We sell a desktop hobby robot arm under our own brand and have it made under contract. Owners keep asking for a hand, so we want a servo-driven metal claw gripper, sold assembled as an accessory.

1. Volume is 10,000 a year. Aim for 9 US dollars ex works, servo included.
2. It uses the arm's own standard-size servo: 1.08 N m stalled and 430 degrees/s at 6 V, 55 g. The body is 40.3 x 20 x 36.6 mm, the tab holes are 49 x 10 mm apart, and the 5.9 mm spline has 25 teeth. The arm supplies 5 to 6 V at 3 A through a three-way servo plug.
3. It bolts to the wrist servo's 20 mm disc horn, which has four M3 threads on a 14 mm circle.
4. The tips open to at least 75 mm and close until they meet. Objects stay within 3 mm sideways of the wrist's centreline.
5. The gripping faces are at least 20 mm high, so that upright bottles and tubes don't tip.
6. Payload is 0.2 kg, held for minutes, anywhere from the palm to the fingertips. Short pinch at the fingertips is 7.7 N a jaw at 6 V.
7. Limits: 110 mm from wrist face to tips, 60 mm high, 170 mm wide fully open, and 150 g with the servo.
8. One jaw will often jam against something solid and stall the servo. Nothing may bend or strip.
9. An owner can change the servo with ordinary hand tools.
10. It is for indoor use, black to match the arm, with edges safe for bare hands.
11. The maker is a general contract manufacturer with injection moulding, CNC mills and lathes, laser cutting, power presses, press brakes and an assembly line. Die casters, anodisers, toolmakers and the usual fastener, bearing and hobby-servo traders are close by.

# The design

**What a jammed jaw does**

1. The worst case is one jaw stalling the servo alone. All 1.08 N m then acts at one tip, about 67 mm from its axis: 1.08 / 0.067 = 16 N. At the palm, 25 mm from the axis, the force is 1.08 / 0.025 = 43 N. A normal grip shares the torque, so each jaw gets half.

2. Holding 0.2 kg by friction of 0.3 takes 0.2 x 9.81 / (2 x 0.3) = 3.27 N a jaw. At the tips both jaws together need 2 x 3.27 x 0.067 = 0.44 N m. In a hollow 40 mm from the axes they need 0.26 N m. I take a third of stall, 0.35 N m, as what the servo can hold for minutes. The fingers therefore need a good hollow as well as tips.

**Two jaws from one servo**

3. Both jaws swing on fixed parallel axes. One moving jaw against a fixed one would halve the holding torque, but it would push a 75 mm object up to 37 mm off centre. Linkages that keep the jaws parallel need about four pivots a jaw instead of one, and each adds cost and play. The price of simple swinging is that the serrated ends are parallel only at an opening of about 30 mm.

4. The drive arm sits on the servo's horn and turns the idler arm through teeth cut in the arms themselves. The axes are 28 mm apart, so a jammed idler jaw loads the teeth with 1.08 / 0.014 = 77 N along the pitch circle, or 84 N along the line of contact.

5. The teeth are large: module 2.5, six teeth of an 11-tooth wheel, in 1.52 mm sheet. With the whole force at the tip of one tooth and the root fillet ignored, the stress is 84 x 5.7 / (1.52 x 3.45² / 6) = 160 MPa. 6061-T6 yields at about 275 MPa. By the same sum, module 1 teeth would reach 84 x 2.25 / (1.52 x 1.7² / 6) = 258 MPa, close to yield.

6. Backlash is 0.25 mm, so the axes can come 0.3 mm nearer before the teeth bind. The idler's teeth stand half a pitch from the drive arm's, which lets the jaws mirror each other.

**24 mm of grip inside 60 mm of height**

7. The arms lie at the top of the servo, 49.1 mm up. Fingers built upward from there would make the claw 73 mm high. They hang down beside the servo instead, and the highest point is the pivot nut at 52.3 mm.

8. Each finger is four plates with 6 mm gaps, 24.1 mm in all. A solid finger of the same outline needs 24.1 / 6.1 = four times the aluminium. Cast jaws would need left and right cavities. Here one plate, turned over for the other side, serves all eight places.

9. Hexagon brass standoffs screw into each other through the plates. The top plate is also clamped under the arm by its own screw and nut.

**Keeping the idler jaw upright**

10. A jam at the lowest plate acts 24 mm below the arm and, at the palm, tilts the jaw with 43 x 0.024 = 1.03 N m. One small bearing cannot resist that alone. An acetal thrust washer, 15 mm across, lies under the arm, and the bearing's flange lies over it. The pair carries 1.03 / 0.0075 = 137 N along the axis.

11. Across its axis, the F683 bearing sees up to 84 + 43 = 127 N against a static rating of 110 N. With the axial load, the usual static rule gives 0.6 x 127 + 0.5 x 137 = 145 N, which governs. The bearing is too small: one rated above 145 N must replace it, with its seat and the pivot's stack redrawn.

12. A 2 mm steel washer of the same 15 mm diameter backs the acetal. It sits on three 8 mm washers, because directly on the base it would foul two screw heads. A shim under the inner ring, picked in 0.05 mm steps, leaves 0.03 mm of end play.

**Holding the servo at the right distance**

13. The base plate stands on four 10 mm standoffs and washers above the servo's tabs, 1.6 mm clear of the gear turret. Flat-head screws centre themselves in shallow countersinks, and the pivot screw is centred by a tapped hole.

14. The tab holes are 4.2 mm for a 3 mm stud. Brass eyelets take up most of that play. They are as long as the tab is thick, so the nut presses on metal instead of plastic.

**Reaching the wrist**

15. A separate bent bracket carries the wrist's hole pattern on a tongue between its two ears. With the holes below the ears, the middle of the grip would lie 11 mm above the wrist's axis, and objects would move sideways when the wrist rolls. The servo stands only 15 mm from the flange and the base only 9 mm, which would block a driver there, so the bracket goes on the wrist first and the claw is then bolted to its ears. It is 5052-H32, which takes a tight bend better than 6061-T6.

16. The payload at the tips and the claw's own weight load it with 0.2 x 9.81 x 0.094 + 0.13 x 9.81 x 0.04 = 0.24 N m. Across the ear holes that is about 40 MPa. A jaw jammed at the palm also twists it sideways with 43 x 0.052 = 2.24 N m, which pulls one ear and pushes the other with 2.24 / 0.039 = 57 N. At the foot of the slot between ear and tongue that makes 57 x 7.3 / (11 x 1.52² / 6) = 98 MPa. The 16 mm of flange below the slot are bent with 57 x 12.5 N mm and twisted with 57 x 15.5 N mm. That makes 116 and 72 MPa, or 170 MPa together, against a yield of about 190 MPa.

**Making**

- A claw has twelve plates in five shapes, or 120,000 plates a year. That pays for press tools, where laser cutting or milling would spend machine time on every outline.
- Base plate: the servo holes and the pivot hole are pierced in one stroke, which fixes the axis distance.
- Arms: blanked complete with their teeth. The idler's bearing seat is punched small, reamed, and masked during anodising.
- Finger plates: pierced and blanked. Every corner of the outline is rounded, by 0.75 mm or more.
- Bracket: pierced, notched and bent in the die, with an inside radius of one sheet thickness.
- All plates are tumbled, because blanking leaves burrs, and then anodised black. The idler's bearing seat is reamed between the two.
- Bought: servo, disc horn, bearing, washers, shim, eyelets, standoffs and M3 fasteners. The standoffs, washers and fasteners are ordered in black.

**Assembly and service**

1. Screw the four long standoffs under the base while the idler arm is not yet covering two of their screws.
2. Fit the pivot screw from below, then its washers, shim and thrust washer.
3. Build the idler jaw, drop it on and tighten its nut.
4. Fit the servo from below with its eyelets and nuts.
5. Build the drive jaw on its horn, set the servo to a known angle, mesh the teeth and fit the shaft screw.
6. Screw the bracket to the wrist's horn with the four M3 x 5 screws from the box, bolt the claw to it and plug in the lead. The servo stands still with the base, so no wire crosses a jaw joint.
7. Set the open end in the controller. The meeting tips are the closed end.

To change the servo, unplug its lead, take out the shaft screw, lift off the drive jaw and undo four nuts. The idler jaw stays on.

**Check against the brief**

- Cost: not costed, so the 9 US dollars aren't shown. Stamped flat plates, one finger plate used eight times and stock hardware serve it. Quotes for the servo, hardware, press tools and assembly must be added up before release.
- Servo, supply and wrist: met. Four M3 x 5 socket screws for the wrist's horn lie in the box. They pass the 1.5 mm bracket and reach 3.5 mm further, right through a 2.5 mm disc. The jaws turn at servo speed, 430 degrees/s unloaded, and the servo's 2.5 A stall current is within 3 A.
- Opening: met. The tips pass 75 mm with about 38 degrees of swing left.
- Centring: met on paper, both in the direction in which the jaws close and across it, where the middle of the grip lies on the wrist's axis. With the axes 0.2 mm too far apart, tooth play is about 2 mm at the idler's tip, within the 3 mm allowed.
- Gripping height: met, 24 mm for the 20 mm asked.
- Payload: to be tested in the hollow, where it takes 0.26 N m and the lasting 0.35 N m is my assumption. **Missed at the tips for long holds**: 0.44 N m is for seconds only, and 0.08 kg can stay there with a margin of 2. The gripping edges must be faced with rubber: if tests confirm friction of 0.6, the tips need only 0.44 x 0.3 / 0.6 = 0.22 N m.
- Pinch: 7.7 N isn't shown yet. At the longest lever, half of stall gives 0.54 / 0.0667 = 8.1 N. Fingers one serration longer would give only 0.54 / 0.0708 = 7.6 N. Friction in the teeth takes some of the 8.1 N: each jaw needs 7.7 x 0.0667 = 0.514 N m, and 1.08 - 0.514 = 0.566 N m are left to drive the idler, so 9% may be lost on the way. Whether the teeth and the pivot stay within that is to be measured; if they don't, the fingers must become shorter.
- Size: met, at 94 of 110 mm long, 52 of 60 mm high and 144 of 170 mm wide.
- Mass: met by estimate, 133 of 150 g (servo 55, plates 30, hardware 45, wrist screws 3).
- Jamming: the teeth pass by calculation. **Missed at the idler's bearing**, which must be a larger one. The bracket has only a tenth in hand: a sample must bear 2.24 N m, or its flange be made deeper. The arms in twist, the finger columns, the pivot screw and the servo's output shaft, which alone supports the drive jaw, are to be worked out for a jam at the palm and tested.
- Servo change: met, with a hex key, a 5.5 mm spanner and pliers to hold the standoffs.
- Finish and edges: black is met. Only the bearing, its shim, the eyelets and the servo's shaft stay bright, and they lie mostly under nuts and the horn. Indoors these finishes are protection enough. The edges are to be checked by hand on first samples.

One weak spot remains besides. At 75 mm the serrated ends lean out by 20 degrees, more than the 17 degrees that friction of 0.3 can hold, so wide flat-sided objects tend to slide forward. Friction of 0.6 would hold 31 degrees.

The rubber on the gripping edges has still to be worked out: how thick it is, how it stays on edges 1.52 mm wide when a jaw jams, and at what angle the tips then meet. Its friction and wear need tests. The model below doesn't have it, and the claw can't be released without it.

design.py (build123d, millimetres) builds the pieces and their assembly, and ends with product, the parts list, where each made piece names the folder of its shop programs. Its other words: bodies: what moves as one, the first standing still; joins: how the copies of a body hold; joints: a tree, each at 0 in the pose drawn; stops: copies that meet at the end of a range; couples: gears, screws, belts and cables; cables: drawn only; order: each copy with the way it comes from, and how far; show: about six seconds of the product at work; stands: false if it is held, hung or bolted down; mounted: what a wall, door or bench holds; part_of: the larger machine; carries: the load of its use; yearly: how many are made in a year; spec: the ratings, loads, sizes and flows of such a product; drives: what moves each axis; tools: tool points with their payload.

FILE: design.py
"""Servo-driven claw gripper: two geared jaws of stacked, serrated aluminium plates."""

import math

from build123d import *


# All plates
SHEET = 1.52  # the stock gauge nearest to 1.5
HARD_ALLOY = "aluminium 6061-T6"
BENDING_ALLOY = "aluminium 5052-H32"
SCREW_HOLE = 3.2
COUNTERSINK = 3.8  # a shallow cone, on which a flat head centres and stands proud
LEAD_IN = 0.3
M3, M3_PITCH = 3, 0.5

# Jaws
AXIS_SPACING = 28
DRIVE_Y, IDLER_Y = -AXIS_SPACING / 2, AXIS_SPACING / 2
ARM_ANGLE = 38  # each arm stands so far outward of straight ahead
CLOSED, OPEN = -27.63, 43  # from there: the tips meet; the claw is 144 wide

# Gear sectors
MODULE, WHEEL_TEETH, SECTOR_TEETH = 2.5, 11, 6
PRESSURE_ANGLE = 20
BACKLASH = 0.25  # the teeth run with the axes 0.3 nearer or further apart; eyelets, studs and pivot leave 0.2 in all
TIP_R, ROOT_R = 16.5, 10.8
TIP_ROUND, ROOT_ROUND = 1.1, 1.2
TOOTH_STEP = 360 / WHEEL_TEETH
DRIVE_FIRST_TOOTH = 126
IDLER_FIRST_TOOTH = DRIVE_FIRST_TOOTH - TOOTH_STEP / 2

# Arms: origin on the axis, +x toward the finger, +y outward
ARM_WIDTH, ARM_LENGTH, ARM_KNEE = 17, 37.3, 20
ARM_NOTCH_X, ARM_NOTCH_R, ARM_NOTCH_DEPTH = 22.7, 2.3, 1.7
ARM_WINDOW, ARM_WINDOW_D = (18.4, 1.5), 9.2
FINGER_ROOT = (26, -4)
FINGER_SCREW_PITCH = 7

# Finger plates: origin on the rear column, axes as for the arms. A corner is x, y and its radius.
PLATES = 4
REAR_COLUMN, CLAMP_HOLE, FRONT_COLUMN = (0, 0), (FINGER_SCREW_PITCH, 0), (25.4, -10.7)
SPARE_HOLES = [(15.3, -3.4)]
FINGER_TIP = [(37.1, -22, 0.75), (34.4, -21.1, 1)]  # a lever of 66.7, short enough for the pinch
PINCH_CREST, PINCH_GULLET = (30.9, -20.2, 0.75), (34, -17.3, 1.3)
PINCH_TEETH, PINCH_PITCH, PINCH_ANGLE = 2, 4.1, 157
FINGER_HOLLOW = [(23.9, -16.5, 1), (20.2, -14.9, 2.2), (20, -9.8, 1.2), (17.3, -11, 0.75), (16.9, -5.8, 1.6),
                 (13.5, -8.5, 0.9), (12.1, -4, 1.6), (8.7, -7.6, 0.9), (6.8, -3.9, 1.1), (4.7, -7.6, 1),
                 (2.6, -7.5, 1), (1.8, -4.5, 1.1), (-1.1, -6.4, 0.75), (-2.3, -2.9, 1.3), (-4.6, -4.8, 0.9)]
FINGER_BACK = [(-6.9, -4, 1), (-5.6, -0.2, 5), (-0.9, 3.9, 4), (3.9, 2.7, 3), (10, 3.9, 1.5), (19.5, -0.3, 3), (33.5, -11.8, 3)]

# Standard-size servo, MG996R: origin under its shaft, +y toward the far end
SERVO_L, SERVO_W, SERVO_H = 40.3, 20, 36.6
SERVO_MIDDLE = 9.8
SERVO_NEAR, SERVO_FAR = SERVO_MIDDLE - SERVO_L / 2, SERVO_MIDDLE + SERVO_L / 2
SERVO_SEAMS = (3.6, 23.8)
COVER_NEAR_Z, COVER_FAR_Z, PAD_FROM, PAD_TO = 34.2, 32.3, 10.5, 24.5
TAB_SPAN, TAB_W, TAB_Z, TAB_T = 53.6, 19, 26.6, 2.6
TAB_PATTERN, TAB_HOLE, TAB_SLOT = (10, 49), 4.2, 2.6
TURRET_TOP, BOSS_TOP, JOURNAL_D, JOURNAL_Z = 38.6, 41, 6, 34
SPLINE_D, SPLINE_ROOT_D, SPLINE_TEETH = 5.9, 5.3, 25
SPLINE_L, SHAFT_THREAD = 3.7, 6.5
HORN_TOP = 47.55  # with its stock horn the servo is 47.6 high by its data sheet
GROMMET_Z, GROMMET_L = 8, 2
WIRE_D = 1.3
PLUG, PLUG_PITCH = (14, 8, 2.6), 2.54
PLUG_AT, PLUG_TURN = (-4, 37.6), -17

# Hardware
WASHER_D, WASHER_T = 8, 1
NUT_AF, NUT_H = 5.5, 2.4
HEAD_D = 5.5
STANDOFF_AF = 4.7
LONG_STANDOFF, SHORT_STANDOFF = 10, 6
LONG_STUD, LONG_THREAD = 8, 6
SHORT_STUD, SHORT_THREAD = 5, 4  # studs and screws enter by 3.5 at most
FRONT_SCREW_L, REAR_SCREW_L, CLAMP_SCREW_L, SHAFT_SCREW_L = 5, 6, 8, 6
BRACKET_SCREW_L = 10
FLAT_SCREW_L, FLAT_HEAD_H = 6, 1.65  # the length includes the head
FLAT_PROUD = FLAT_HEAD_H - (COUNTERSINK - M3) / 2
FINGER_WASHERS = 2  # under each finger's clamp nut
# An eyelet fills each tab hole: it locates the servo on the stud and takes the nut's load off the plastic
EYELET_D, EYELET_BORE, EYELET_RIM_D, EYELET_RIM_T = 4, 3.1, 6, 0.4

# Idler pivot: the arm is shut in between the bearing's flange and a thrust washer, which takes the jaw's tilt.
BEARING_D, BEARING_W, FLANGE_D, FLANGE_T = 7, 3, 8.1, 0.8
INNER_RING_D = 4.3
BEARING_SEAT = BEARING_D - 0.01  # N7, a light press up to the flange
PIVOT_WASHERS, PIVOT_SCREW_L = 3, 12
THRUST_D, THRUST_BORE, THRUST_T, BACKING_T = 15, 7.2, 0.8, 2
SHIM_D, SHIM_T = 5, 0.15  # under the inner ring; picked in steps of 0.05 for 0.03 of end play at the thrust washer

# Stock 25T disc horn: z = 0 is the face that the arm lies on
HORN_PCD, HORN_CLOCK, HORN_CENTRE_HOLE = 14, 31, 7.6
HORN_D, HORN_T, HORN_HUB_D, HORN_L, HORN_WEB = 20, 2.5, 9, 5, 1.8
HORN_RECESS_D, HORN_RECESS, SPLINE_PLAY = HEAD_D + 0.3, 0.7, 0.02

# Base plate: origin midway between the axes
BASE_FRONT, BASE_NOSE = -17.5, 8
BASE_REAR, BASE_NOTCH_X, BASE_NOTCH_W = 23.4, 15.6, 25
BASE_SERVO_SIDE = [(-7, -31.7, 3.2), (9.8, -31.7, 4), (19.5, -26.6, 2), (BASE_REAR, -26.6, 1.5)]
BASE_IDLER_SIDE = [(BASE_REAR, 24.4, 1.5), (17, 24.4, 2), (8.6, 28.4, 4), (-8.4, 28.4, 3.2)]
BASE_SPARE_HOLES = [(-14.6, -4.5), (-14.6, 4.5), (11.8, -27.2)]
SHAFT_OPENING = 18  # clears the servo's boss and the horn's hub
SERVO_HOLES = [(i * TAB_PATTERN[0] / 2, DRIVE_Y + SERVO_MIDDLE + j * TAB_PATTERN[1] / 2) for j in (-1, 1) for i in (-1, 1)]
BRACKET_HOLES = [(19.8, -19.5), (19.8, 19.5)]

# Bracket: x and y as for the base, z = 0 under the ears
BRACKET_W, BRACKET_WINDOW, BRACKET_FACE = 51.5, 29.5, 26.6
EAR_FRONT, EAR_ROUND = 15.3, 2.5
BEND_R = SHEET
BEND_X = BRACKET_FACE - SHEET - BEND_R
WINDOW_DROP, SHOULDER_DROP, FOOT_DROP = 6.5, 14, 24
TONGUE_W, WRIST_DROP = 23, 6.2  # the wrist's axis lies level with the middle of the grip

# Heights above the servo's bottom
TAB_TOP = TAB_Z + TAB_T
BASE_Z = TAB_TOP + WASHER_T + LONG_STANDOFF
BASE_TOP = BASE_Z + SHEET
BACKING_Z = BASE_TOP + PIVOT_WASHERS * WASHER_T
THRUST_Z = BACKING_Z + BACKING_T
BEARING_Z = THRUST_Z + SHIM_T
ARM_TOP = BEARING_Z + BEARING_W - FLANGE_T
ARM_Z = ARM_TOP - SHEET  # level with HORN_TOP
PLATE_Z = [ARM_Z - SHEET - k * (SHEET + SHORT_STANDOFF) for k in range(PLATES)]
SPLINE_TOP = HORN_TOP - HORN_WEB
SPLINE_Z = SPLINE_TOP - SPLINE_L

ON_FLOOR = (Align.CENTER, Align.CENTER, Align.MIN)
HANGING = (Align.CENTER, Align.CENTER, Align.MAX)


def polar(radius, angle):
    return radius * math.cos(math.radians(angle)), radius * math.sin(math.radians(angle))


def rounded_outline(corners):
    """A face through corners (x, y, radius)."""
    with BuildSketch() as outline:
        with BuildLine():
            FilletPolyline(*[c[:2] for c in corners], radius=[c[2] for c in corners], close=True)
        make_face()
    face = outline.face()
    return face if face.normal_at().Z > 0 else -face


def half_tooth(radius):
    """Half the angle that an involute tooth spans at this radius."""
    base_r = MODULE * WHEEL_TEETH / 2 * math.cos(math.radians(PRESSURE_ANGLE))

    def involute(r):
        pressure = math.acos(min(base_r / r, 1))
        return math.degrees(math.tan(pressure) - pressure)

    pitch_r = AXIS_SPACING / 2
    return TOOTH_STEP / 4 - math.degrees(BACKLASH / 4 / pitch_r) + involute(pitch_r) - involute(radius)


def gear_sector(first_tooth):
    """A hub with six round-tipped teeth of an 11-tooth wheel."""
    radii = (13, AXIS_SPACING / 2, 15, 15.8, TIP_R)
    with BuildSketch() as tooth:
        with BuildLine():
            flank = Spline(*[polar(r, half_tooth(r)) for r in radii])
            Polyline((0, 0), polar(ROOT_R - 1, half_tooth(ROOT_R)), flank @ 0)
            mirror(about=Plane.XZ)
            Line(flank @ 1, polar(TIP_R, -half_tooth(TIP_R)))
        make_face()
        fillet(tooth.vertices().group_by(Axis.X)[-1], TIP_ROUND)
    with BuildSketch() as sector:
        Circle(ROOT_R)
        with PolarLocations(0, SECTOR_TEETH, first_tooth, SECTOR_TEETH * TOOTH_STEP):
            add(tooth.face() if tooth.face().normal_at().Z > 0 else -tooth.face())
        roots = [v for v in sector.vertices() if abs(math.hypot(v.X, v.Y) - ROOT_R) < 0.01 and v.X < ROOT_R - 0.01]
        fillet(roots, ROOT_ROUND)
    return sector.sketch


def arm_outline(first_tooth):
    half = ARM_WIDTH / 2
    with BuildSketch() as outline:
        add(rounded_outline([(0, -half, 0), (ARM_LENGTH, -half, 2), (ARM_LENGTH, -0.3, 2), (ARM_KNEE, half, 1.5), (0, half, 0)]))
        add(gear_sector(first_tooth))
        with Locations((ARM_NOTCH_X, -half + ARM_NOTCH_DEPTH - ARM_NOTCH_R)):
            Circle(ARM_NOTCH_R, mode=Mode.SUBTRACT)
        on_sides = [v for v in outline.vertices() if abs(abs(v.Y) - half) < 0.01]
        fillet([v for v in on_sides if 0 < v.X < ROOT_R or v.Y < 0 and abs(v.X - ARM_NOTCH_X) < ARM_NOTCH_R], 0.8)
        with Locations(ARM_WINDOW):
            Circle(ARM_WINDOW_D / 2, mode=Mode.SUBTRACT)
        with Locations(FINGER_ROOT), Locations(REAR_COLUMN, CLAMP_HOLE):
            Circle(SCREW_HOLE / 2, mode=Mode.SUBTRACT)
    return outline.sketch


def make_drive_arm():
    with BuildPart() as arm:
        extrude(arm_outline(DRIVE_FIRST_TOOTH), SHEET)
        # Mates with a 25T disc horn: four M3 on a 14 mm circle
        Hole(HORN_CENTRE_HOLE / 2)
        with Locations((0, 0, SHEET)), PolarLocations(HORN_PCD / 2, 4, HORN_CLOCK):
            CounterSinkHole(SCREW_HOLE / 2, COUNTERSINK / 2, counter_sink_angle=90)
    return arm.part


def make_idler_arm():
    with BuildPart() as arm:
        extrude(arm_outline(IDLER_FIRST_TOOTH), SHEET)
        # Seat of an F683 flanged ball bearing
        Hole(BEARING_SEAT / 2)
        Cone(BEARING_SEAT / 2 + LEAD_IN, BEARING_SEAT / 2, LEAD_IN, align=ON_FLOOR, mode=Mode.SUBTRACT)
    return arm.part


def make_finger_plate():
    pinch = []
    for k in range(PINCH_TEETH + 1):
        dx, dy = polar(k * PINCH_PITCH, PINCH_ANGLE)
        pinch += [(x + dx, y + dy, r) for x, y, r in (PINCH_GULLET, PINCH_CREST)]
    with BuildPart() as plate:
        extrude(rounded_outline(FINGER_TIP + pinch[:-1] + FINGER_HOLLOW + FINGER_BACK), SHEET)
        with Locations(REAR_COLUMN, CLAMP_HOLE, FRONT_COLUMN, *SPARE_HOLES):
            Hole(SCREW_HOLE / 2)
    return plate.part


def make_base_plate():
    half = BASE_NOTCH_W / 2
    notch = [(BASE_REAR, -half, 1.5), (BASE_NOTCH_X, -half, 2), (BASE_NOTCH_X, half, 2), (BASE_REAR, half, 1.5)]
    nose = [(BASE_FRONT, BASE_NOSE, 4), (BASE_FRONT, -BASE_NOSE, 4)]
    with BuildPart() as base:
        extrude(rounded_outline(BASE_SERVO_SIDE + notch + BASE_IDLER_SIDE + nose), SHEET)
        # Mates with a standard-size servo: tab holes 49 x 10
        with Locations((0, 0, SHEET)), Locations(*SERVO_HOLES):
            CounterSinkHole(SCREW_HOLE / 2, COUNTERSINK / 2, counter_sink_angle=90)
        with Locations((0, DRIVE_Y)):
            Hole(SHAFT_OPENING / 2)
        # Tapped, so that the pivot screw is centred and stands fast before its washers and nut go on
        with Locations((0, IDLER_Y)):
            Hole(M3 / 2)
        with Locations(*BRACKET_HOLES, *BASE_SPARE_HOLES):
            Hole(SCREW_HOLE / 2)
    return base.part


def bracket_ears():
    """Both ears as far as the bend, seen from above."""
    outer, inner = BRACKET_W / 2, BRACKET_WINDOW / 2
    with BuildSketch() as ears:
        add(rounded_outline([(EAR_FRONT, inner, EAR_ROUND), (BEND_X, inner, 0), (BEND_X, outer, 0), (EAR_FRONT, outer, EAR_ROUND)]))
        with Locations(BRACKET_HOLES[1]):
            Circle(SCREW_HOLE / 2, mode=Mode.SUBTRACT)
        mirror(about=Plane.XZ)
    return ears.sketch


def bracket_flange():
    """The flange below the bend, seen from behind: a tongue for the wrist's horn rises between the ears."""
    outer, inner, half = BRACKET_W / 2, BRACKET_WINDOW / 2, TONGUE_W / 2
    right = [(half, half - WRIST_DROP, 8), (half, -WINDOW_DROP, 1.5), (inner, -WINDOW_DROP, 1.5), (inner, -BEND_R, 0),
             (outer, -BEND_R, 0), (outer, -SHOULDER_DROP, 4), (half, -FOOT_DROP, 6)]
    with BuildSketch() as flange:
        add(rounded_outline(right + [(-y, z, r) for y, z, r in reversed(right)]))
        # Mates with the 25T disc horn of a wrist servo: four M3 on a 14 mm circle
        with Locations((0, -WRIST_DROP)):
            Circle(HORN_CENTRE_HOLE / 2, mode=Mode.SUBTRACT)
            with PolarLocations(HORN_PCD / 2, 4):
                Circle(SCREW_HOLE / 2, mode=Mode.SUBTRACT)
    return flange.sketch


def make_bracket():
    with BuildPart() as bracket:
        extrude(bracket_ears(), SHEET, dir=(0, 0, 1))
        bends = bracket.faces().filter_by(Axis.X).group_by(Axis.X)[-1]
        revolve(bends, Axis((BEND_X, 0, -BEND_R), (0, 1, 0)), 90)
        extrude(Plane.YZ.offset(BRACKET_FACE - SHEET) * bracket_flange(), SHEET, dir=(1, 0, 0))
    return bracket.part


def cross_recess(span, depth):
    """A Phillips recess below z = 0."""
    with BuildPart() as recess:
        Cone(span / 8, span / 2, depth, align=HANGING)
        with BuildSketch():
            Rectangle(span, span / 4.5)
            Rectangle(span / 4.5, span)
            Rectangle(span / 2.4, span / 2.4, rotation=45)
        extrude(amount=-depth, mode=Mode.INTERSECT)
    return recess.part


def spline_corners(play=0):
    """The 25-tooth servo spline."""
    radii = (SPLINE_D / 2 + play, SPLINE_ROOT_D / 2 + play)
    return [polar(radii[k % 2], k * 180 / SPLINE_TEETH) for k in range(2 * SPLINE_TEETH)]


def spline(play=0):
    with BuildSketch() as section:
        Polygon(*spline_corners(play), align=None)
    return section.sketch


def make_servo_case():
    with BuildPart() as case:
        with BuildSketch():
            with Locations((0, SERVO_MIDDLE)):
                plan = RectangleRounded(SERVO_W, SERVO_L, 1.8)
        extrude(amount=SERVO_H)
        fillet(case.edges().group_by(Axis.Z)[0], 1.6)
        # Gear cover: it falls toward the far end beside a raised label pad, and steps down round the turret
        with BuildSketch(Plane.YZ):
            Polygon((PAD_FROM, SERVO_H), (SERVO_FAR, COVER_FAR_Z), (SERVO_FAR, SERVO_H), align=None)
            Polygon((SERVO_NEAR, COVER_NEAR_Z), (-6, COVER_NEAR_Z), (-4, SERVO_H), (SERVO_NEAR, SERVO_H), align=None)
        extrude(amount=SERVO_W / 2, both=True, mode=Mode.SUBTRACT)
        with BuildSketch(Plane.YZ):
            Polygon((PAD_FROM, COVER_FAR_Z), (PAD_TO + 2, COVER_FAR_Z), (PAD_TO, SERVO_H), (PAD_FROM, SERVO_H), align=None)
        extrude(amount=SERVO_W / 2 - 1.5, both=True)
        with Locations((0, (PAD_FROM + PAD_TO) / 2 + 0.5, SERVO_H)):
            Box(SERVO_W - 5, PAD_TO - PAD_FROM - 3, 0.2, align=HANGING, mode=Mode.SUBTRACT)
        with BuildSketch(Plane.XZ):
            Polygon((0, COVER_NEAR_Z), (9.6, COVER_NEAR_Z), (8.6, SERVO_H), (6.8, SERVO_H), (6.4, TURRET_TOP),
                    (5.4, TURRET_TOP), (5, BOSS_TOP), (0, BOSS_TOP), align=None)
        revolve(axis=Axis.Z)
        with Locations((0, 0, JOURNAL_Z)):
            Cylinder(JOURNAL_D / 2 + 0.03, BOSS_TOP - JOURNAL_Z, align=ON_FLOOR, mode=Mode.SUBTRACT)
        # Seams of the bottom lid and the gear cover
        with BuildSketch(*[Plane.XY.offset(z) for z in SERVO_SEAMS]):
            add(plan)
            offset(plan, -0.25, mode=Mode.SUBTRACT)
        extrude(amount=0.3, mode=Mode.SUBTRACT)
        # Mounting tabs with slotted holes and a rib each
        with BuildSketch(Plane.XY.offset(TAB_Z)):
            with Locations((0, SERVO_MIDDLE)):
                RectangleRounded(TAB_W, TAB_SPAN, 1.5)
                with GridLocations(*TAB_PATTERN, 2, 2):
                    Circle(TAB_HOLE / 2, mode=Mode.SUBTRACT)
                with GridLocations(TAB_PATTERN[0], TAB_SPAN, 2, 2):
                    Rectangle(TAB_SLOT, TAB_SPAN - TAB_PATTERN[1], mode=Mode.SUBTRACT)
        extrude(amount=TAB_T)
        with BuildSketch(Plane.YZ):
            with Locations((SERVO_MIDDLE, TAB_TOP)):
                Trapezoid(TAB_SPAN - 3, 1, 45, align=(Align.CENTER, Align.MIN))
        extrude(amount=0.7, both=True)
        # Four case screws in corner recesses
        with Locations((0, SERVO_MIDDLE, 0)):
            with GridLocations(SERVO_W - 3, SERVO_L - 3, 2, 2):
                Box(6.4, 6.4, 1.8, align=ON_FLOOR, mode=Mode.SUBTRACT)
        with Locations((0, SERVO_MIDDLE, 0.4)), GridLocations(SERVO_W - 5, SERVO_L - 5, 2, 2):
            Cylinder(1.7, 1.4, align=ON_FLOOR)
            add(cross_recess(2.2, 1), rotation=(180, 0, 0), mode=Mode.SUBTRACT)
        # Grommet of the lead
        with Locations((0, SERVO_NEAR, GROMMET_Z)):
            Box(6.6, 2.6, 4)
            Box(5.6, 2 * GROMMET_L, 2.8)
        with Locations((0, SERVO_NEAR - GROMMET_L, GROMMET_Z)):
            Box(3 * WIRE_D + 0.3, 2 * GROMMET_L, WIRE_D + 0.2, mode=Mode.SUBTRACT)
    return case.part


def make_servo_output():
    with BuildPart() as shaft:
        with Locations((0, 0, JOURNAL_Z)):
            Cylinder(JOURNAL_D / 2, SPLINE_Z - JOURNAL_Z, align=ON_FLOOR)
        extrude(Plane.XY.offset(SPLINE_Z) * spline(), SPLINE_L)
        with Locations((0, 0, SPLINE_TOP)):
            Hole(M3 / 2, SHAFT_THREAD)
    return shaft.part


def make_horn():
    with BuildPart() as horn:
        Cylinder(HORN_D / 2, HORN_T, align=HANGING)
        Cylinder(HORN_HUB_D / 2, HORN_L, align=HANGING)
        rims, ends = horn.edges().filter_by(GeomType.CIRCLE), horn.edges().group_by(Axis.Z)
        chamfer(rims.group_by(SortBy.RADIUS)[-1] + ends[0], LEAD_IN)
        # Mates with the 25-tooth spline of a standard-size servo, 5.9 across
        extrude(Plane.XY.offset(-HORN_WEB) * spline(SPLINE_PLAY), HORN_WEB - HORN_L, mode=Mode.SUBTRACT)
        with Locations((0, 0, -HORN_L)):
            Cone(SPLINE_ROOT_D / 2 + 1.5 * LEAD_IN, SPLINE_ROOT_D / 2, 1.5 * LEAD_IN, align=ON_FLOOR, mode=Mode.SUBTRACT)
        CounterBoreHole(SCREW_HOLE / 2, HORN_RECESS_D / 2, HORN_RECESS)
        with PolarLocations(HORN_PCD / 2, 4):
            Hole(M3 / 2)
    return horn.part


def make_plug():
    """Three-way JR servo socket, 2.54 mm pitch, keyed by two chamfers; the wires enter at x = 0."""
    length, width, height = PLUG
    with BuildPart() as plug:
        Box(length, width, height, align=(Align.MAX, Align.CENTER, Align.MIN))
        chamfer(plug.edges().filter_by(Axis.X).group_by(Axis.Z)[-1], 0.5)
        with BuildSketch(Plane.YZ):
            with Locations((0, height / 2)), GridLocations(PLUG_PITCH, 0, 3, 1):
                Rectangle(WIRE_D + 0.3, WIRE_D + 0.3)
        extrude(amount=-3, mode=Mode.SUBTRACT)
        with BuildSketch(Plane.YZ.offset(-length)):
            with Locations((0, height / 2)), GridLocations(PLUG_PITCH, 0, 3, 1):
                Rectangle(1, 1)
        extrude(amount=6, mode=Mode.SUBTRACT)
        with Locations((-length / 2, 0, height)), GridLocations(0, PLUG_PITCH, 1, 3):
            Box(4, 1.5, 0.3, align=HANGING, mode=Mode.SUBTRACT)
    return plug.part


def make_outer_ring():
    with BuildPart() as ring:
        Cylinder(BEARING_D / 2, BEARING_W, align=ON_FLOOR)
        with Locations((0, 0, BEARING_W)):
            Cylinder(FLANGE_D / 2, FLANGE_T, align=HANGING)
        chamfer(ring.edges().group_by(Axis.Z)[0] + ring.edges().group_by(Axis.Z)[-1], 0.15)
        Hole(INNER_RING_D / 2 + 0.03)
        # The shields lie a little below the faces
        with Locations((0, 0, 0), (0, 0, BEARING_W)):
            Cylinder(BEARING_D / 2 - 0.45, 0.4, mode=Mode.SUBTRACT)
    return ring.part


def make_inner_ring():
    with BuildPart() as ring:
        Cylinder(INNER_RING_D / 2, BEARING_W, align=ON_FLOOR)
        Hole(M3 / 2)
    return ring.part


def make_shim():
    with BuildPart() as shim:
        Cylinder(SHIM_D / 2, SHIM_T, align=ON_FLOOR)
        Hole(M3 / 2 + 0.05)
    return shim.part


def make_eyelet():
    """Its rim lies under z = 0, and its barrel is as long as the tab is thick."""
    with BuildPart() as eyelet:
        Cylinder(EYELET_D / 2, TAB_T, align=ON_FLOOR)
        Cylinder(EYELET_RIM_D / 2, EYELET_RIM_T, align=HANGING)
        Hole(EYELET_BORE / 2)
    return eyelet.part


def shank(length):
    with BuildPart() as stud:
        Cylinder(M3 / 2, length, align=HANGING)
        chamfer(stud.edges().group_by(Axis.Z)[0], 0.36)
    return stud.part


def hexagon(across_flats, height):
    """A hexagon bar with its corners turned off at both ends."""
    flat, corner = across_flats / 2, across_flats * 0.6
    edge = (corner - flat) * math.tan(math.radians(35))
    with BuildPart() as bar:
        with BuildSketch():
            RegularPolygon(flat, 6, major_radius=False)
        extrude(amount=height)
        with BuildSketch(Plane.XZ):
            Polygon((0, 0), (flat - 0.05, 0), (corner, edge), (corner, height - edge), (flat - 0.05, height), (0, height), align=None)
        revolve(axis=Axis.Z, mode=Mode.INTERSECT)
    return bar.part


def make_standoff(height, stud, thread_depth):
    """Male-female brass standoff, its stud pointing down."""
    with BuildPart() as standoff:
        add(hexagon(STANDOFF_AF, height))
        add(shank(stud))
        with Locations((0, 0, height)):
            Hole(M3 / 2, thread_depth)
        # The tap drill goes one pitch deeper, and ends in its point
        core, floor = (M3 - M3_PITCH) / 2, height - thread_depth - M3_PITCH
        with BuildSketch(Plane.XZ):
            Polygon((0, floor - 0.6 * core), (core, floor), (core, height), (0, height), align=None)
        revolve(axis=Axis.Z, mode=Mode.SUBTRACT)
    return standoff.part


def make_socket_screw(length):
    with BuildPart() as screw:
        Cylinder(HEAD_D / 2, M3, align=ON_FLOOR)
        fillet(screw.edges().group_by(Axis.Z)[-1], 0.35)
        with BuildSketch(Plane.XY.offset(M3)):
            RegularPolygon(1.25, 6, major_radius=False)
        extrude(amount=-1.65, mode=Mode.SUBTRACT)
        add(shank(length))
    return screw.part


def make_flat_screw():
    """Countersunk, 90 degrees; z = 0 is the top of its head."""
    cone = (HEAD_D - M3) / 2
    with BuildPart() as screw:
        Cylinder(HEAD_D / 2, FLAT_HEAD_H - cone, align=HANGING)
        fillet(screw.edges().group_by(Axis.Z)[-1], 0.15)
        with Locations((0, 0, -FLAT_HEAD_H)):
            Cone(M3 / 2, HEAD_D / 2, cone, align=ON_FLOOR)
        add(shank(FLAT_SCREW_L))
        add(cross_recess(3.4, 1.8), mode=Mode.SUBTRACT)
    return screw.part


def make_pivot_screw():
    head_d, head_h = 5.6, 2.4  # a pan head
    with BuildPart() as screw:
        Cylinder(head_d / 2, head_h, align=ON_FLOOR)
        fillet(screw.edges().group_by(Axis.Z)[-1], head_h / 2)
        add(shank(PIVOT_SCREW_L))
        with Locations((0, 0, head_h)):
            add(cross_recess(3, 1.6), mode=Mode.SUBTRACT)
    return screw.part


def make_nut():
    with BuildPart() as nut:
        add(hexagon(NUT_AF, NUT_H))
        Hole(M3 / 2)
    return nut.part


def make_washer(outside=WASHER_D, thickness=WASHER_T, bore=SCREW_HOLE):
    with BuildPart() as washer:
        Cylinder(outside / 2, thickness, align=ON_FLOOR)
        Hole(bore / 2)
    return washer.part


def at(point, z, turn=0):
    return Location((*point, z), (0, 0, turn))


def from_below(point, z):
    return Location((*point, z), (180, 0, 0))


def on_jaw(side, point):
    """Where a point of the arm lies: side is -1 for the drive jaw and 1 for the idler jaw."""
    turned = Vector(point).rotate(Axis.Z, ARM_ANGLE)
    return -turned.X, side * (AXIS_SPACING / 2 + turned.Y)


def on_finger(side, point):
    return on_jaw(side, (FINGER_ROOT[0] + point[0], FINGER_ROOT[1] + point[1]))


def laid(side, point, z):
    """The place of a jaw's plate with its underside at z; on the idler side it is turned over."""
    if side < 0:
        return at(point, z, 180 + ARM_ANGLE)
    return at(point, z + SHEET, 180 - ARM_ANGLE) * Rotation(180, 0, 0)


SIDES = (-1, 1)
DRIVE, IDLER = (0, DRIVE_Y), (0, IDLER_Y)
COLUMNS = (REAR_COLUMN, FRONT_COLUMN)
HORN_TURN = 180 + ARM_ANGLE + HORN_CLOCK
HORN_SCREWS = [(x, DRIVE_Y + y) for x, y in (polar(HORN_PCD / 2, HORN_TURN + 90 * k) for k in range(4))]

if __name__ == "__main__":
    finger_plate, washer, nut, flat_screw = make_finger_plate(), make_washer(), make_nut(), make_flat_screw()
    long_standoff = make_standoff(LONG_STANDOFF, LONG_STUD, LONG_THREAD)
    short_standoff = make_standoff(SHORT_STANDOFF, SHORT_STUD, SHORT_THREAD)
    eyelet, bracket_screw = make_eyelet(), make_socket_screw(BRACKET_SCREW_L)
    front_screw, rear_screw, clamp_screw = (make_socket_screw(length) for length in (FRONT_SCREW_L, REAR_SCREW_L, CLAMP_SCREW_L))
    assembly = Compound(children=[
        at((0, 0), BASE_Z) * make_base_plate(),  # Base plate-1
        at((0, 0), BASE_TOP) * make_bracket(),  # Bracket-1
        *[from_below(p, BASE_Z) * bracket_screw for p in BRACKET_HOLES],  # Bracket screw
        *[at(p, BASE_TOP + SHEET) * nut for p in BRACKET_HOLES],  # Bracket nut
        at(DRIVE, 0) * make_servo_case(),  # Servo case-1
        at(DRIVE, 0, HORN_TURN) * make_servo_output(),  # Servo output-1
        at(PLUG_AT, 0, PLUG_TURN) * make_plug(),  # Servo plug-1
        *[at(p, TAB_TOP) * washer for p in SERVO_HOLES],  # Tab washer
        *[at(p, TAB_TOP + WASHER_T) * long_standoff for p in SERVO_HOLES],  # Long standoff
        *[at(p, TAB_Z) * eyelet for p in SERVO_HOLES],  # Tab eyelet
        *[at(p, TAB_Z - EYELET_RIM_T - NUT_H) * nut for p in SERVO_HOLES],  # Tab nut
        *[at(p, BASE_TOP + FLAT_PROUD, 20) * flat_screw for p in SERVO_HOLES],  # Base screw
        from_below(IDLER, BASE_Z) * make_pivot_screw(),  # Pivot screw-1
        *[at(IDLER, BASE_TOP + k * WASHER_T) * washer for k in range(PIVOT_WASHERS)],  # Pivot washer
        at(IDLER, BACKING_Z) * make_washer(THRUST_D, BACKING_T),  # Backing washer-1
        at(IDLER, THRUST_Z) * make_washer(THRUST_D, THRUST_T, THRUST_BORE),  # Thrust washer-1
        at(IDLER, THRUST_Z) * make_shim(),  # Pivot shim-1
        at(IDLER, BEARING_Z) * make_inner_ring(),  # Bearing inner ring-1
        at(IDLER, BEARING_Z) * make_outer_ring(),  # Bearing outer ring-1
        at(IDLER, BEARING_Z + BEARING_W) * nut,  # Pivot nut-1
        laid(1, IDLER, ARM_Z) * make_idler_arm(),  # Idler arm-1
        at(DRIVE, HORN_TOP, HORN_TURN) * make_horn(),  # Horn-1
        laid(-1, DRIVE, ARM_Z) * make_drive_arm(),  # Drive arm-1
        *[at(p, ARM_TOP + FLAT_PROUD, turn) * flat_screw for p, turn in zip(HORN_SCREWS, (75, 75, 30, 55))],  # Horn screw
        at(DRIVE, HORN_TOP - HORN_RECESS) * make_socket_screw(SHAFT_SCREW_L),  # Shaft screw-1
        *[laid(s, on_jaw(s, FINGER_ROOT), z) * finger_plate for s in SIDES for z in PLATE_Z],  # Finger plate
        *[at(on_finger(s, c), z + SHEET) * short_standoff for s in SIDES for z in PLATE_Z[1:] for c in COLUMNS],  # Short standoff
        *[at(on_finger(s, c), PLATE_Z[-1] - NUT_H) * nut for s in SIDES for c in COLUMNS],  # Column nut
        *[at(on_finger(s, FRONT_COLUMN), ARM_Z) * front_screw for s in SIDES],  # Front screw
        *[at(on_finger(s, REAR_COLUMN), ARM_TOP) * rear_screw for s in SIDES],  # Rear screw
        *[at(on_finger(s, CLAMP_HOLE), ARM_TOP) * clamp_screw for s in SIDES],  # Finger screw
        *[at(on_finger(s, CLAMP_HOLE), PLATE_Z[0] - (k + 1) * WASHER_T) * washer for s in SIDES for k in range(FINGER_WASHERS)],  # Finger washer
        *[at(on_finger(s, CLAMP_HOLE), PLATE_Z[0] - FINGER_WASHERS * WASHER_T - NUT_H) * nut for s in SIDES],  # Finger nut
    ])


def copies(name, *numbers):
    return [f"{name}-{n}" for n in numbers]


def thread(male, start, end, point=(0, 0)):
    return {"male": male, "d": M3, "pitch": M3_PITCH, "from": [*point, start], "to": [*point, end]}


def made(folder, material=HARD_ALLOY):
    return {"folder": folder, "material": material, "finish": "black anodised"}


def standoff(height, stud, thread_depth):
    return {"bought": f"hexagon standoff M3 x {height} + {stud}, male-female, tapped {thread_depth} deep", "material": "brass C360",
            "finish": "black nickel", "threads": [thread(True, 0, -stud), thread(False, height, height - thread_depth)]}


def socket_screw(length):
    return {"bought": f"ISO4762 M3x{length}", "finish": "black steel"}


def of_finger(k, name, *numbers):
    """Copies of a piece in the drive jaw's finger (k = 0) or the idler jaw's (k = 1); all of them, if none is named."""
    count = IN_A_FINGER[name]
    return [f"{name}-{k * count + n}" for n in numbers or range(1, count + 1)]


def finger(k):
    return [copy for name in IN_A_FINGER for copy in of_finger(k, name)]


def step(names, way, travel=15):
    return {"put": names, "from": way, "travel": travel}


def jaw_steps(k, jaw, arm_steps):
    """The lower plates are stacked on their standoffs, the top plate is clamped under the arm, and two screws unite them."""
    stack = [
        {"put": of_finger(k, "Finger plate", 4)},
        step(of_finger(k, "Short standoff", 5, 6), UP),
        step(of_finger(k, "Column nut"), DOWN),
        step(of_finger(k, "Finger plate", 3), UP),
        step(of_finger(k, "Short standoff", 3, 4), UP),
        step(of_finger(k, "Finger plate", 2), UP),
        step(of_finger(k, "Short standoff", 1, 2), UP),
    ]
    whole = [
        *arm_steps,
        step(of_finger(k, "Finger plate", 1), DOWN),
        step(of_finger(k, "Finger screw"), UP),
        *[step([washer], DOWN) for washer in of_finger(k, "Finger washer")],
        step(of_finger(k, "Finger nut"), DOWN),
        step([f"@{jaw} stack"], DOWN),
        step(of_finger(k, "Rear screw") + of_finger(k, "Front screw"), UP),
    ]
    return [{"group": f"{jaw} stack", "steps": stack}, {"group": jaw, "steps": whole}, step([f"@{jaw}"], UP, 40)]


def wire(k, colour):
    """One of the three wires of the flat lead; they fan out at the plug."""
    way = []
    for point, heading, across in LEAD:
        heading, across = Vector(heading).normalized(), Vector(across)
        across = (across - heading * across.dot(heading)).normalized()
        way.append((Vector(point) + across * (k * WIRE_D), heading))
    inward, across = Vector(polar(-1, PLUG_TURN)), Vector(polar(1, PLUG_TURN - 90))
    mouth = Vector(*PLUG_AT, PLUG[2] / 2) + across * (k * PLUG_PITCH)
    way += [(mouth, inward), (mouth + inward * 2.8, inward)]
    return {"d": WIRE_D, "finish": f"{colour} plastic", "through": [["frame", list(p), list(d)] for p, d in way]}


# The lead's middle: a point, its heading, and the way across it. It lies loose behind the servo
LEAD = [
    ((0, DRIVE_Y + SERVO_NEAR - 0.2, GROMMET_Z), (0, -1, 0), (1, 0, 0)),
    ((0, DRIVE_Y + SERVO_NEAR - GROMMET_L, GROMMET_Z), (0, -1, 0), (1, 0, 0)),
    ((0, -29.3, 9.2), (0, -1, 1), (1, 0, 0)),
    ((0, -30.5, 12.2), (0, 0, 1), (1, 0, 0)),
    ((-1.8, -29.3, 16.8), (-0.6, 0.4, 0.65), (0.8, 0.1, 0.6)),
    ((-7.5, -26.8, 19.3), (-0.9, 0.4, 0.15), (0.15, 0, 1)),
    ((-12, -21, 19.3), (-0.1, 1, -0.05), (0, 0, 1)),
    ((-11.5, 8, 12), (0, 1, -0.5), (0, 0, 1)),
    ((-8, 24, 4), (0.6, 0.7, -0.4), (-0.6, 0.7, 0.6)),
    ((3.5, 28.5, 0.9), (0.85, -0.5, 0), (0.5, 0.85, 0)),
    ((10.5, 22, 0.9), (0.64, -0.77, 0), (0.77, 0.64, 0)),
    ((15.5, 16.5, 1.9), (0.7, -0.6, 0.4), (0.7, 0.7, -0.2)),
    ((21, 14.5, 8), (0.5, 0.35, 0.8), (0.7, 0.3, -0.6)),
    ((22.3, 20, 12.3), (-0.3, 1.3, 0.15), (0.6, 0.2, -0.8)),
    ((18.3, 26.8, 9.8), (-0.65, 0.6, -0.5), (0.2, -0.4, -0.9)),
    ((12, 31, 4.5), (-0.8, 0.45, -0.4), (-0.3, -0.9, -0.3)),
]
IN_A_FINGER = {"Finger plate": PLATES, "Short standoff": 2 * (PLATES - 1), "Column nut": 2,
               "Front screw": 1, "Rear screw": 1, "Finger screw": 1, "Finger washer": FINGER_WASHERS, "Finger nut": 1}
UP, DOWN = [0, 0, 1], [0, 0, -1]
BEARING = ["Bearing outer ring-1", "Bearing inner ring-1"]
SERVO_NAME = "MG996R standard servo with metal gears, 4.8 to 7.2 V, 1.08 N m and 2.5 A stalled at 6 V"
BEARING_NAME = "flanged ball bearing F683ZZ 3 x 7 x 3"
NUT = {"bought": "ISO4032 M3", "finish": "black steel"}
WASHER = {"bought": "plain washer 3.2 x 8 x 1", "material": "stainless steel 304", "finish": "black steel"}
FLAT_SCREW = {"bought": "countersunk screw M3x6, cross recess, ISO 7046", "material": "cold-heading steel C10C", "finish": "black steel",
              "threads": [thread(True, -FLAT_HEAD_H, -FLAT_SCREW_L)]}
FINGERTIPS = [on_finger(side, FINGER_TIP[1]) for side in SIDES]
STALL_TORQUE, PINCH_FORCE, PAYLOAD = 1.08, 7.7, 0.2  # N m, N a jaw, kg

product = {
    "name": "Servo-driven metal claw gripper",
    "yearly": 10000,
    "pieces": {
        "Base plate": {**made("base_plate"), "threads": [thread(False, SHEET, 0, IDLER)]},
        "Bracket": made("bracket", BENDING_ALLOY),
        "Drive arm": made("drive_arm"),
        "Idler arm": made("idler_arm"),
        "Finger plate": made("finger_plate"),
        "Horn": {"bought": "25T aluminium servo disc horn 20 x 5, four M3 on a 14 circle", "material": HARD_ALLOY, "finish": "black anodised",
                 "threads": [thread(False, 0, -HORN_T, polar(HORN_PCD / 2, 90 * k)) for k in range(4)]},
        "Servo case": {"bought": SERVO_NAME, "material": "ABS", "finish": "black plastic", "grams": 53},
        "Servo output": {"bought": SERVO_NAME, "material": "brass C360", "finish": "brass", "grams": 1.5,
                         "threads": [thread(False, SPLINE_TOP, SPLINE_TOP - SHAFT_THREAD)]},
        "Servo plug": {"bought": "JR servo plug, 3-way, 2.54 mm, 3 A", "material": "PA6", "finish": "black plastic", "grams": 0.5},
        "Bearing outer ring": {"bought": BEARING_NAME, "material": "bearing steel 100Cr6", "finish": "steel"},
        "Bearing inner ring": {"bought": BEARING_NAME, "material": "bearing steel 100Cr6", "finish": "steel"},
        "Pivot shim": {**WASHER, "bought": f"shim ring {M3} x {SHIM_D} x {SHIM_T}", "finish": "stainless steel"},
        "Backing washer": {**WASHER, "bought": f"large plain washer {SCREW_HOLE} x {THRUST_D} x {BACKING_T}"},
        "Thrust washer": {"bought": f"acetal thrust washer {THRUST_BORE} x {THRUST_D} x {THRUST_T}", "material": "acetal (POM)", "finish": "black plastic"},
        "Tab eyelet": {"bought": f"flanged brass eyelet {EYELET_BORE} x {EYELET_D} x {TAB_T + EYELET_RIM_T:g}", "material": "brass C260", "finish": "nickel"},
        "Long standoff": standoff(LONG_STANDOFF, LONG_STUD, LONG_THREAD),
        "Short standoff": standoff(SHORT_STANDOFF, SHORT_STUD, SHORT_THREAD),
        "Bracket screw": socket_screw(BRACKET_SCREW_L),
        "Shaft screw": socket_screw(SHAFT_SCREW_L),
        "Finger screw": socket_screw(CLAMP_SCREW_L),
        "Rear screw": socket_screw(REAR_SCREW_L),
        "Front screw": socket_screw(FRONT_SCREW_L),
        "Pivot screw": {"bought": "ISO7045 M3x12", "finish": "black steel"},
        "Base screw": FLAT_SCREW, "Horn screw": FLAT_SCREW,
        "Bracket nut": NUT, "Tab nut": NUT, "Pivot nut": NUT, "Column nut": NUT, "Finger nut": NUT,
        "Tab washer": WASHER, "Pivot washer": WASHER, "Finger washer": WASHER,
    },
    "bodies": {
        "frame": ["Base plate-1", "Bracket-1", "Servo case-1"],
        "drive jaw": ["Drive arm-1", "Horn-1", "Servo output-1", "Shaft screw-1", *copies("Horn screw", 1, 2, 3, 4), *finger(0)],
        "idler jaw": ["Idler arm-1", "Bearing outer ring-1", *finger(1)],
    },
    # Every thread but the bracket's takes a drop of medium thread locker (a plastic-safe one at the servo), which is listed as no join
    "joins": [["Bearing outer ring-1", "Idler arm-1", "press"]],
    "joints": [
        {"name": "grip", "type": "hinge", "on": "frame", "moves": "drive jaw", "at": [*DRIVE, ARM_Z], "axis": UP, "range": [CLOSED, OPEN]},
        {"name": "idler", "type": "hinge", "on": "frame", "moves": "idler jaw", "at": [*IDLER, ARM_Z], "axis": UP, "range": [-OPEN, -CLOSED]},
    ],
    "couples": [{"follows": "idler", "drive": "grip", "ratio": -1, "between": ["Idler arm-1", "Drive arm-1"]}],
    "stops": [{"joint": "grip", "at": CLOSED, "between": ["Finger plate-1", "Finger plate-5"]}],
    # The servo is rated by its stall torque alone; a third of it is taken as lasting. The open end of the range is the controller's.
    "drives": [{"joint": "grip", "by": ["Servo case-1", "Servo output-1"], "rated": 0.35, "peak": STALL_TORQUE, "speed": 430, "brake": False}],
    "tools": [{"on": "Finger plate-2", "at": [*FINGERTIPS[0], PLATE_Z[1]], "payload_kg": PAYLOAD}],
    "carries": [{"on": ["Finger plate-2", "Finger plate-6"], "newtons": round(PAYLOAD * 9.81)}],
    # One rail: 5 to 6 V DC, 3 A, from the host arm's controller through the plug; red is plus, brown is ground.
    # The motor (0.5 A running, 2.5 A stalled) and the potentiometer hang on the driver board inside the servo.
    # Orange carries that board's command, a pulse of 1 to 2 ms every 20 ms.
    # There is no brake, further sensor or stop button: the host fuses the rail, limits the time at stall, and stops the claw by cutting the rail.
    "cables": [wire(-1, "orange"), wire(0, "red"), wire(1, "brown")],
    # The idler arm covers two base screws, and the servo covers the pivot screw: so standoffs first, then the idler, then the servo.
    # The frame lies on its back while washers, servo and eyelets go on.
    # The bracket comes last: it is screwed to the wrist while its flange is open to a driver, and the finished claw is bolted to its ears.
    "order": [
        {"put": ["Base plate-1"]},
        step(copies("Long standoff", 1, 2, 3, 4), DOWN),
        step(copies("Base screw", 1, 2, 3, 4), UP),
        step(["Pivot screw-1"], DOWN),
        *[step(copies("Pivot washer", k + 1), UP) for k in range(PIVOT_WASHERS)],
        step(["Backing washer-1"], UP),
        step(["Pivot shim-1"], UP),
        step(["Thrust washer-1"], UP),
        *jaw_steps(1, "idler jaw", [{"put": ["Idler arm-1"]}, step(BEARING, UP)]),
        step(["Pivot nut-1"], UP),
        step(copies("Tab washer", 1, 2, 3, 4), DOWN),
        step(["Servo case-1", "Servo output-1"], DOWN, 45),
        {"put": copies("Tab eyelet", 1, 2), "path": [[0, 0, -8], [0, -15, 0]]},
        step(copies("Tab eyelet", 3, 4), DOWN, 30),
        {"put": copies("Tab nut", 1, 2), "path": [[0, 0, -7], [0, -15, 0]]},
        step(copies("Tab nut", 3, 4), DOWN, 30),
        *jaw_steps(0, "drive jaw", [{"put": ["Drive arm-1"]}, step(["Horn-1"], DOWN), step(copies("Horn screw", 1, 2, 3, 4), UP)]),
        step(["Shaft screw-1"], UP),
        step(["Bracket-1"], [1, 0, 0], 20),
        step(copies("Bracket screw", 1, 2), DOWN),
        step(copies("Bracket nut", 1, 2), UP),
        step(["Servo plug-1"], [0, 1, 0]),
    ],
    "show": [
        {"move": {"grip": OPEN}, "seconds": 1.2},
        {"move": {"grip": -10}, "seconds": 1.4},
        {"move": {"grip": 9}, "seconds": 0.8},
        {"move": {"grip": CLOSED}, "seconds": 1.4},
        {"move": {"grip": 0}, "seconds": 1.2},
    ],
    "stands": False,
    "mounted": ["Bracket-1"],
    "part_of": "hobby robot arm",
    "spec": {
        "grams": 125,
        "size": [None, None, 54],
        "volts": 6,
        "loads": [
            {"joint": "grip", "newton_metres": STALL_TORQUE},
            {"on": "Finger plate-2", "newtons": PINCH_FORCE, "way": [0, -1, 0], "at": [*FINGERTIPS[0], PLATE_Z[1]]},
            {"on": "Finger plate-6", "newtons": PINCH_FORCE, "way": [0, 1, 0], "at": [*FINGERTIPS[1], PLATE_Z[1]]},
        ],
        "mates": [["Bracket-1", "PCD 14"]],
    },
}
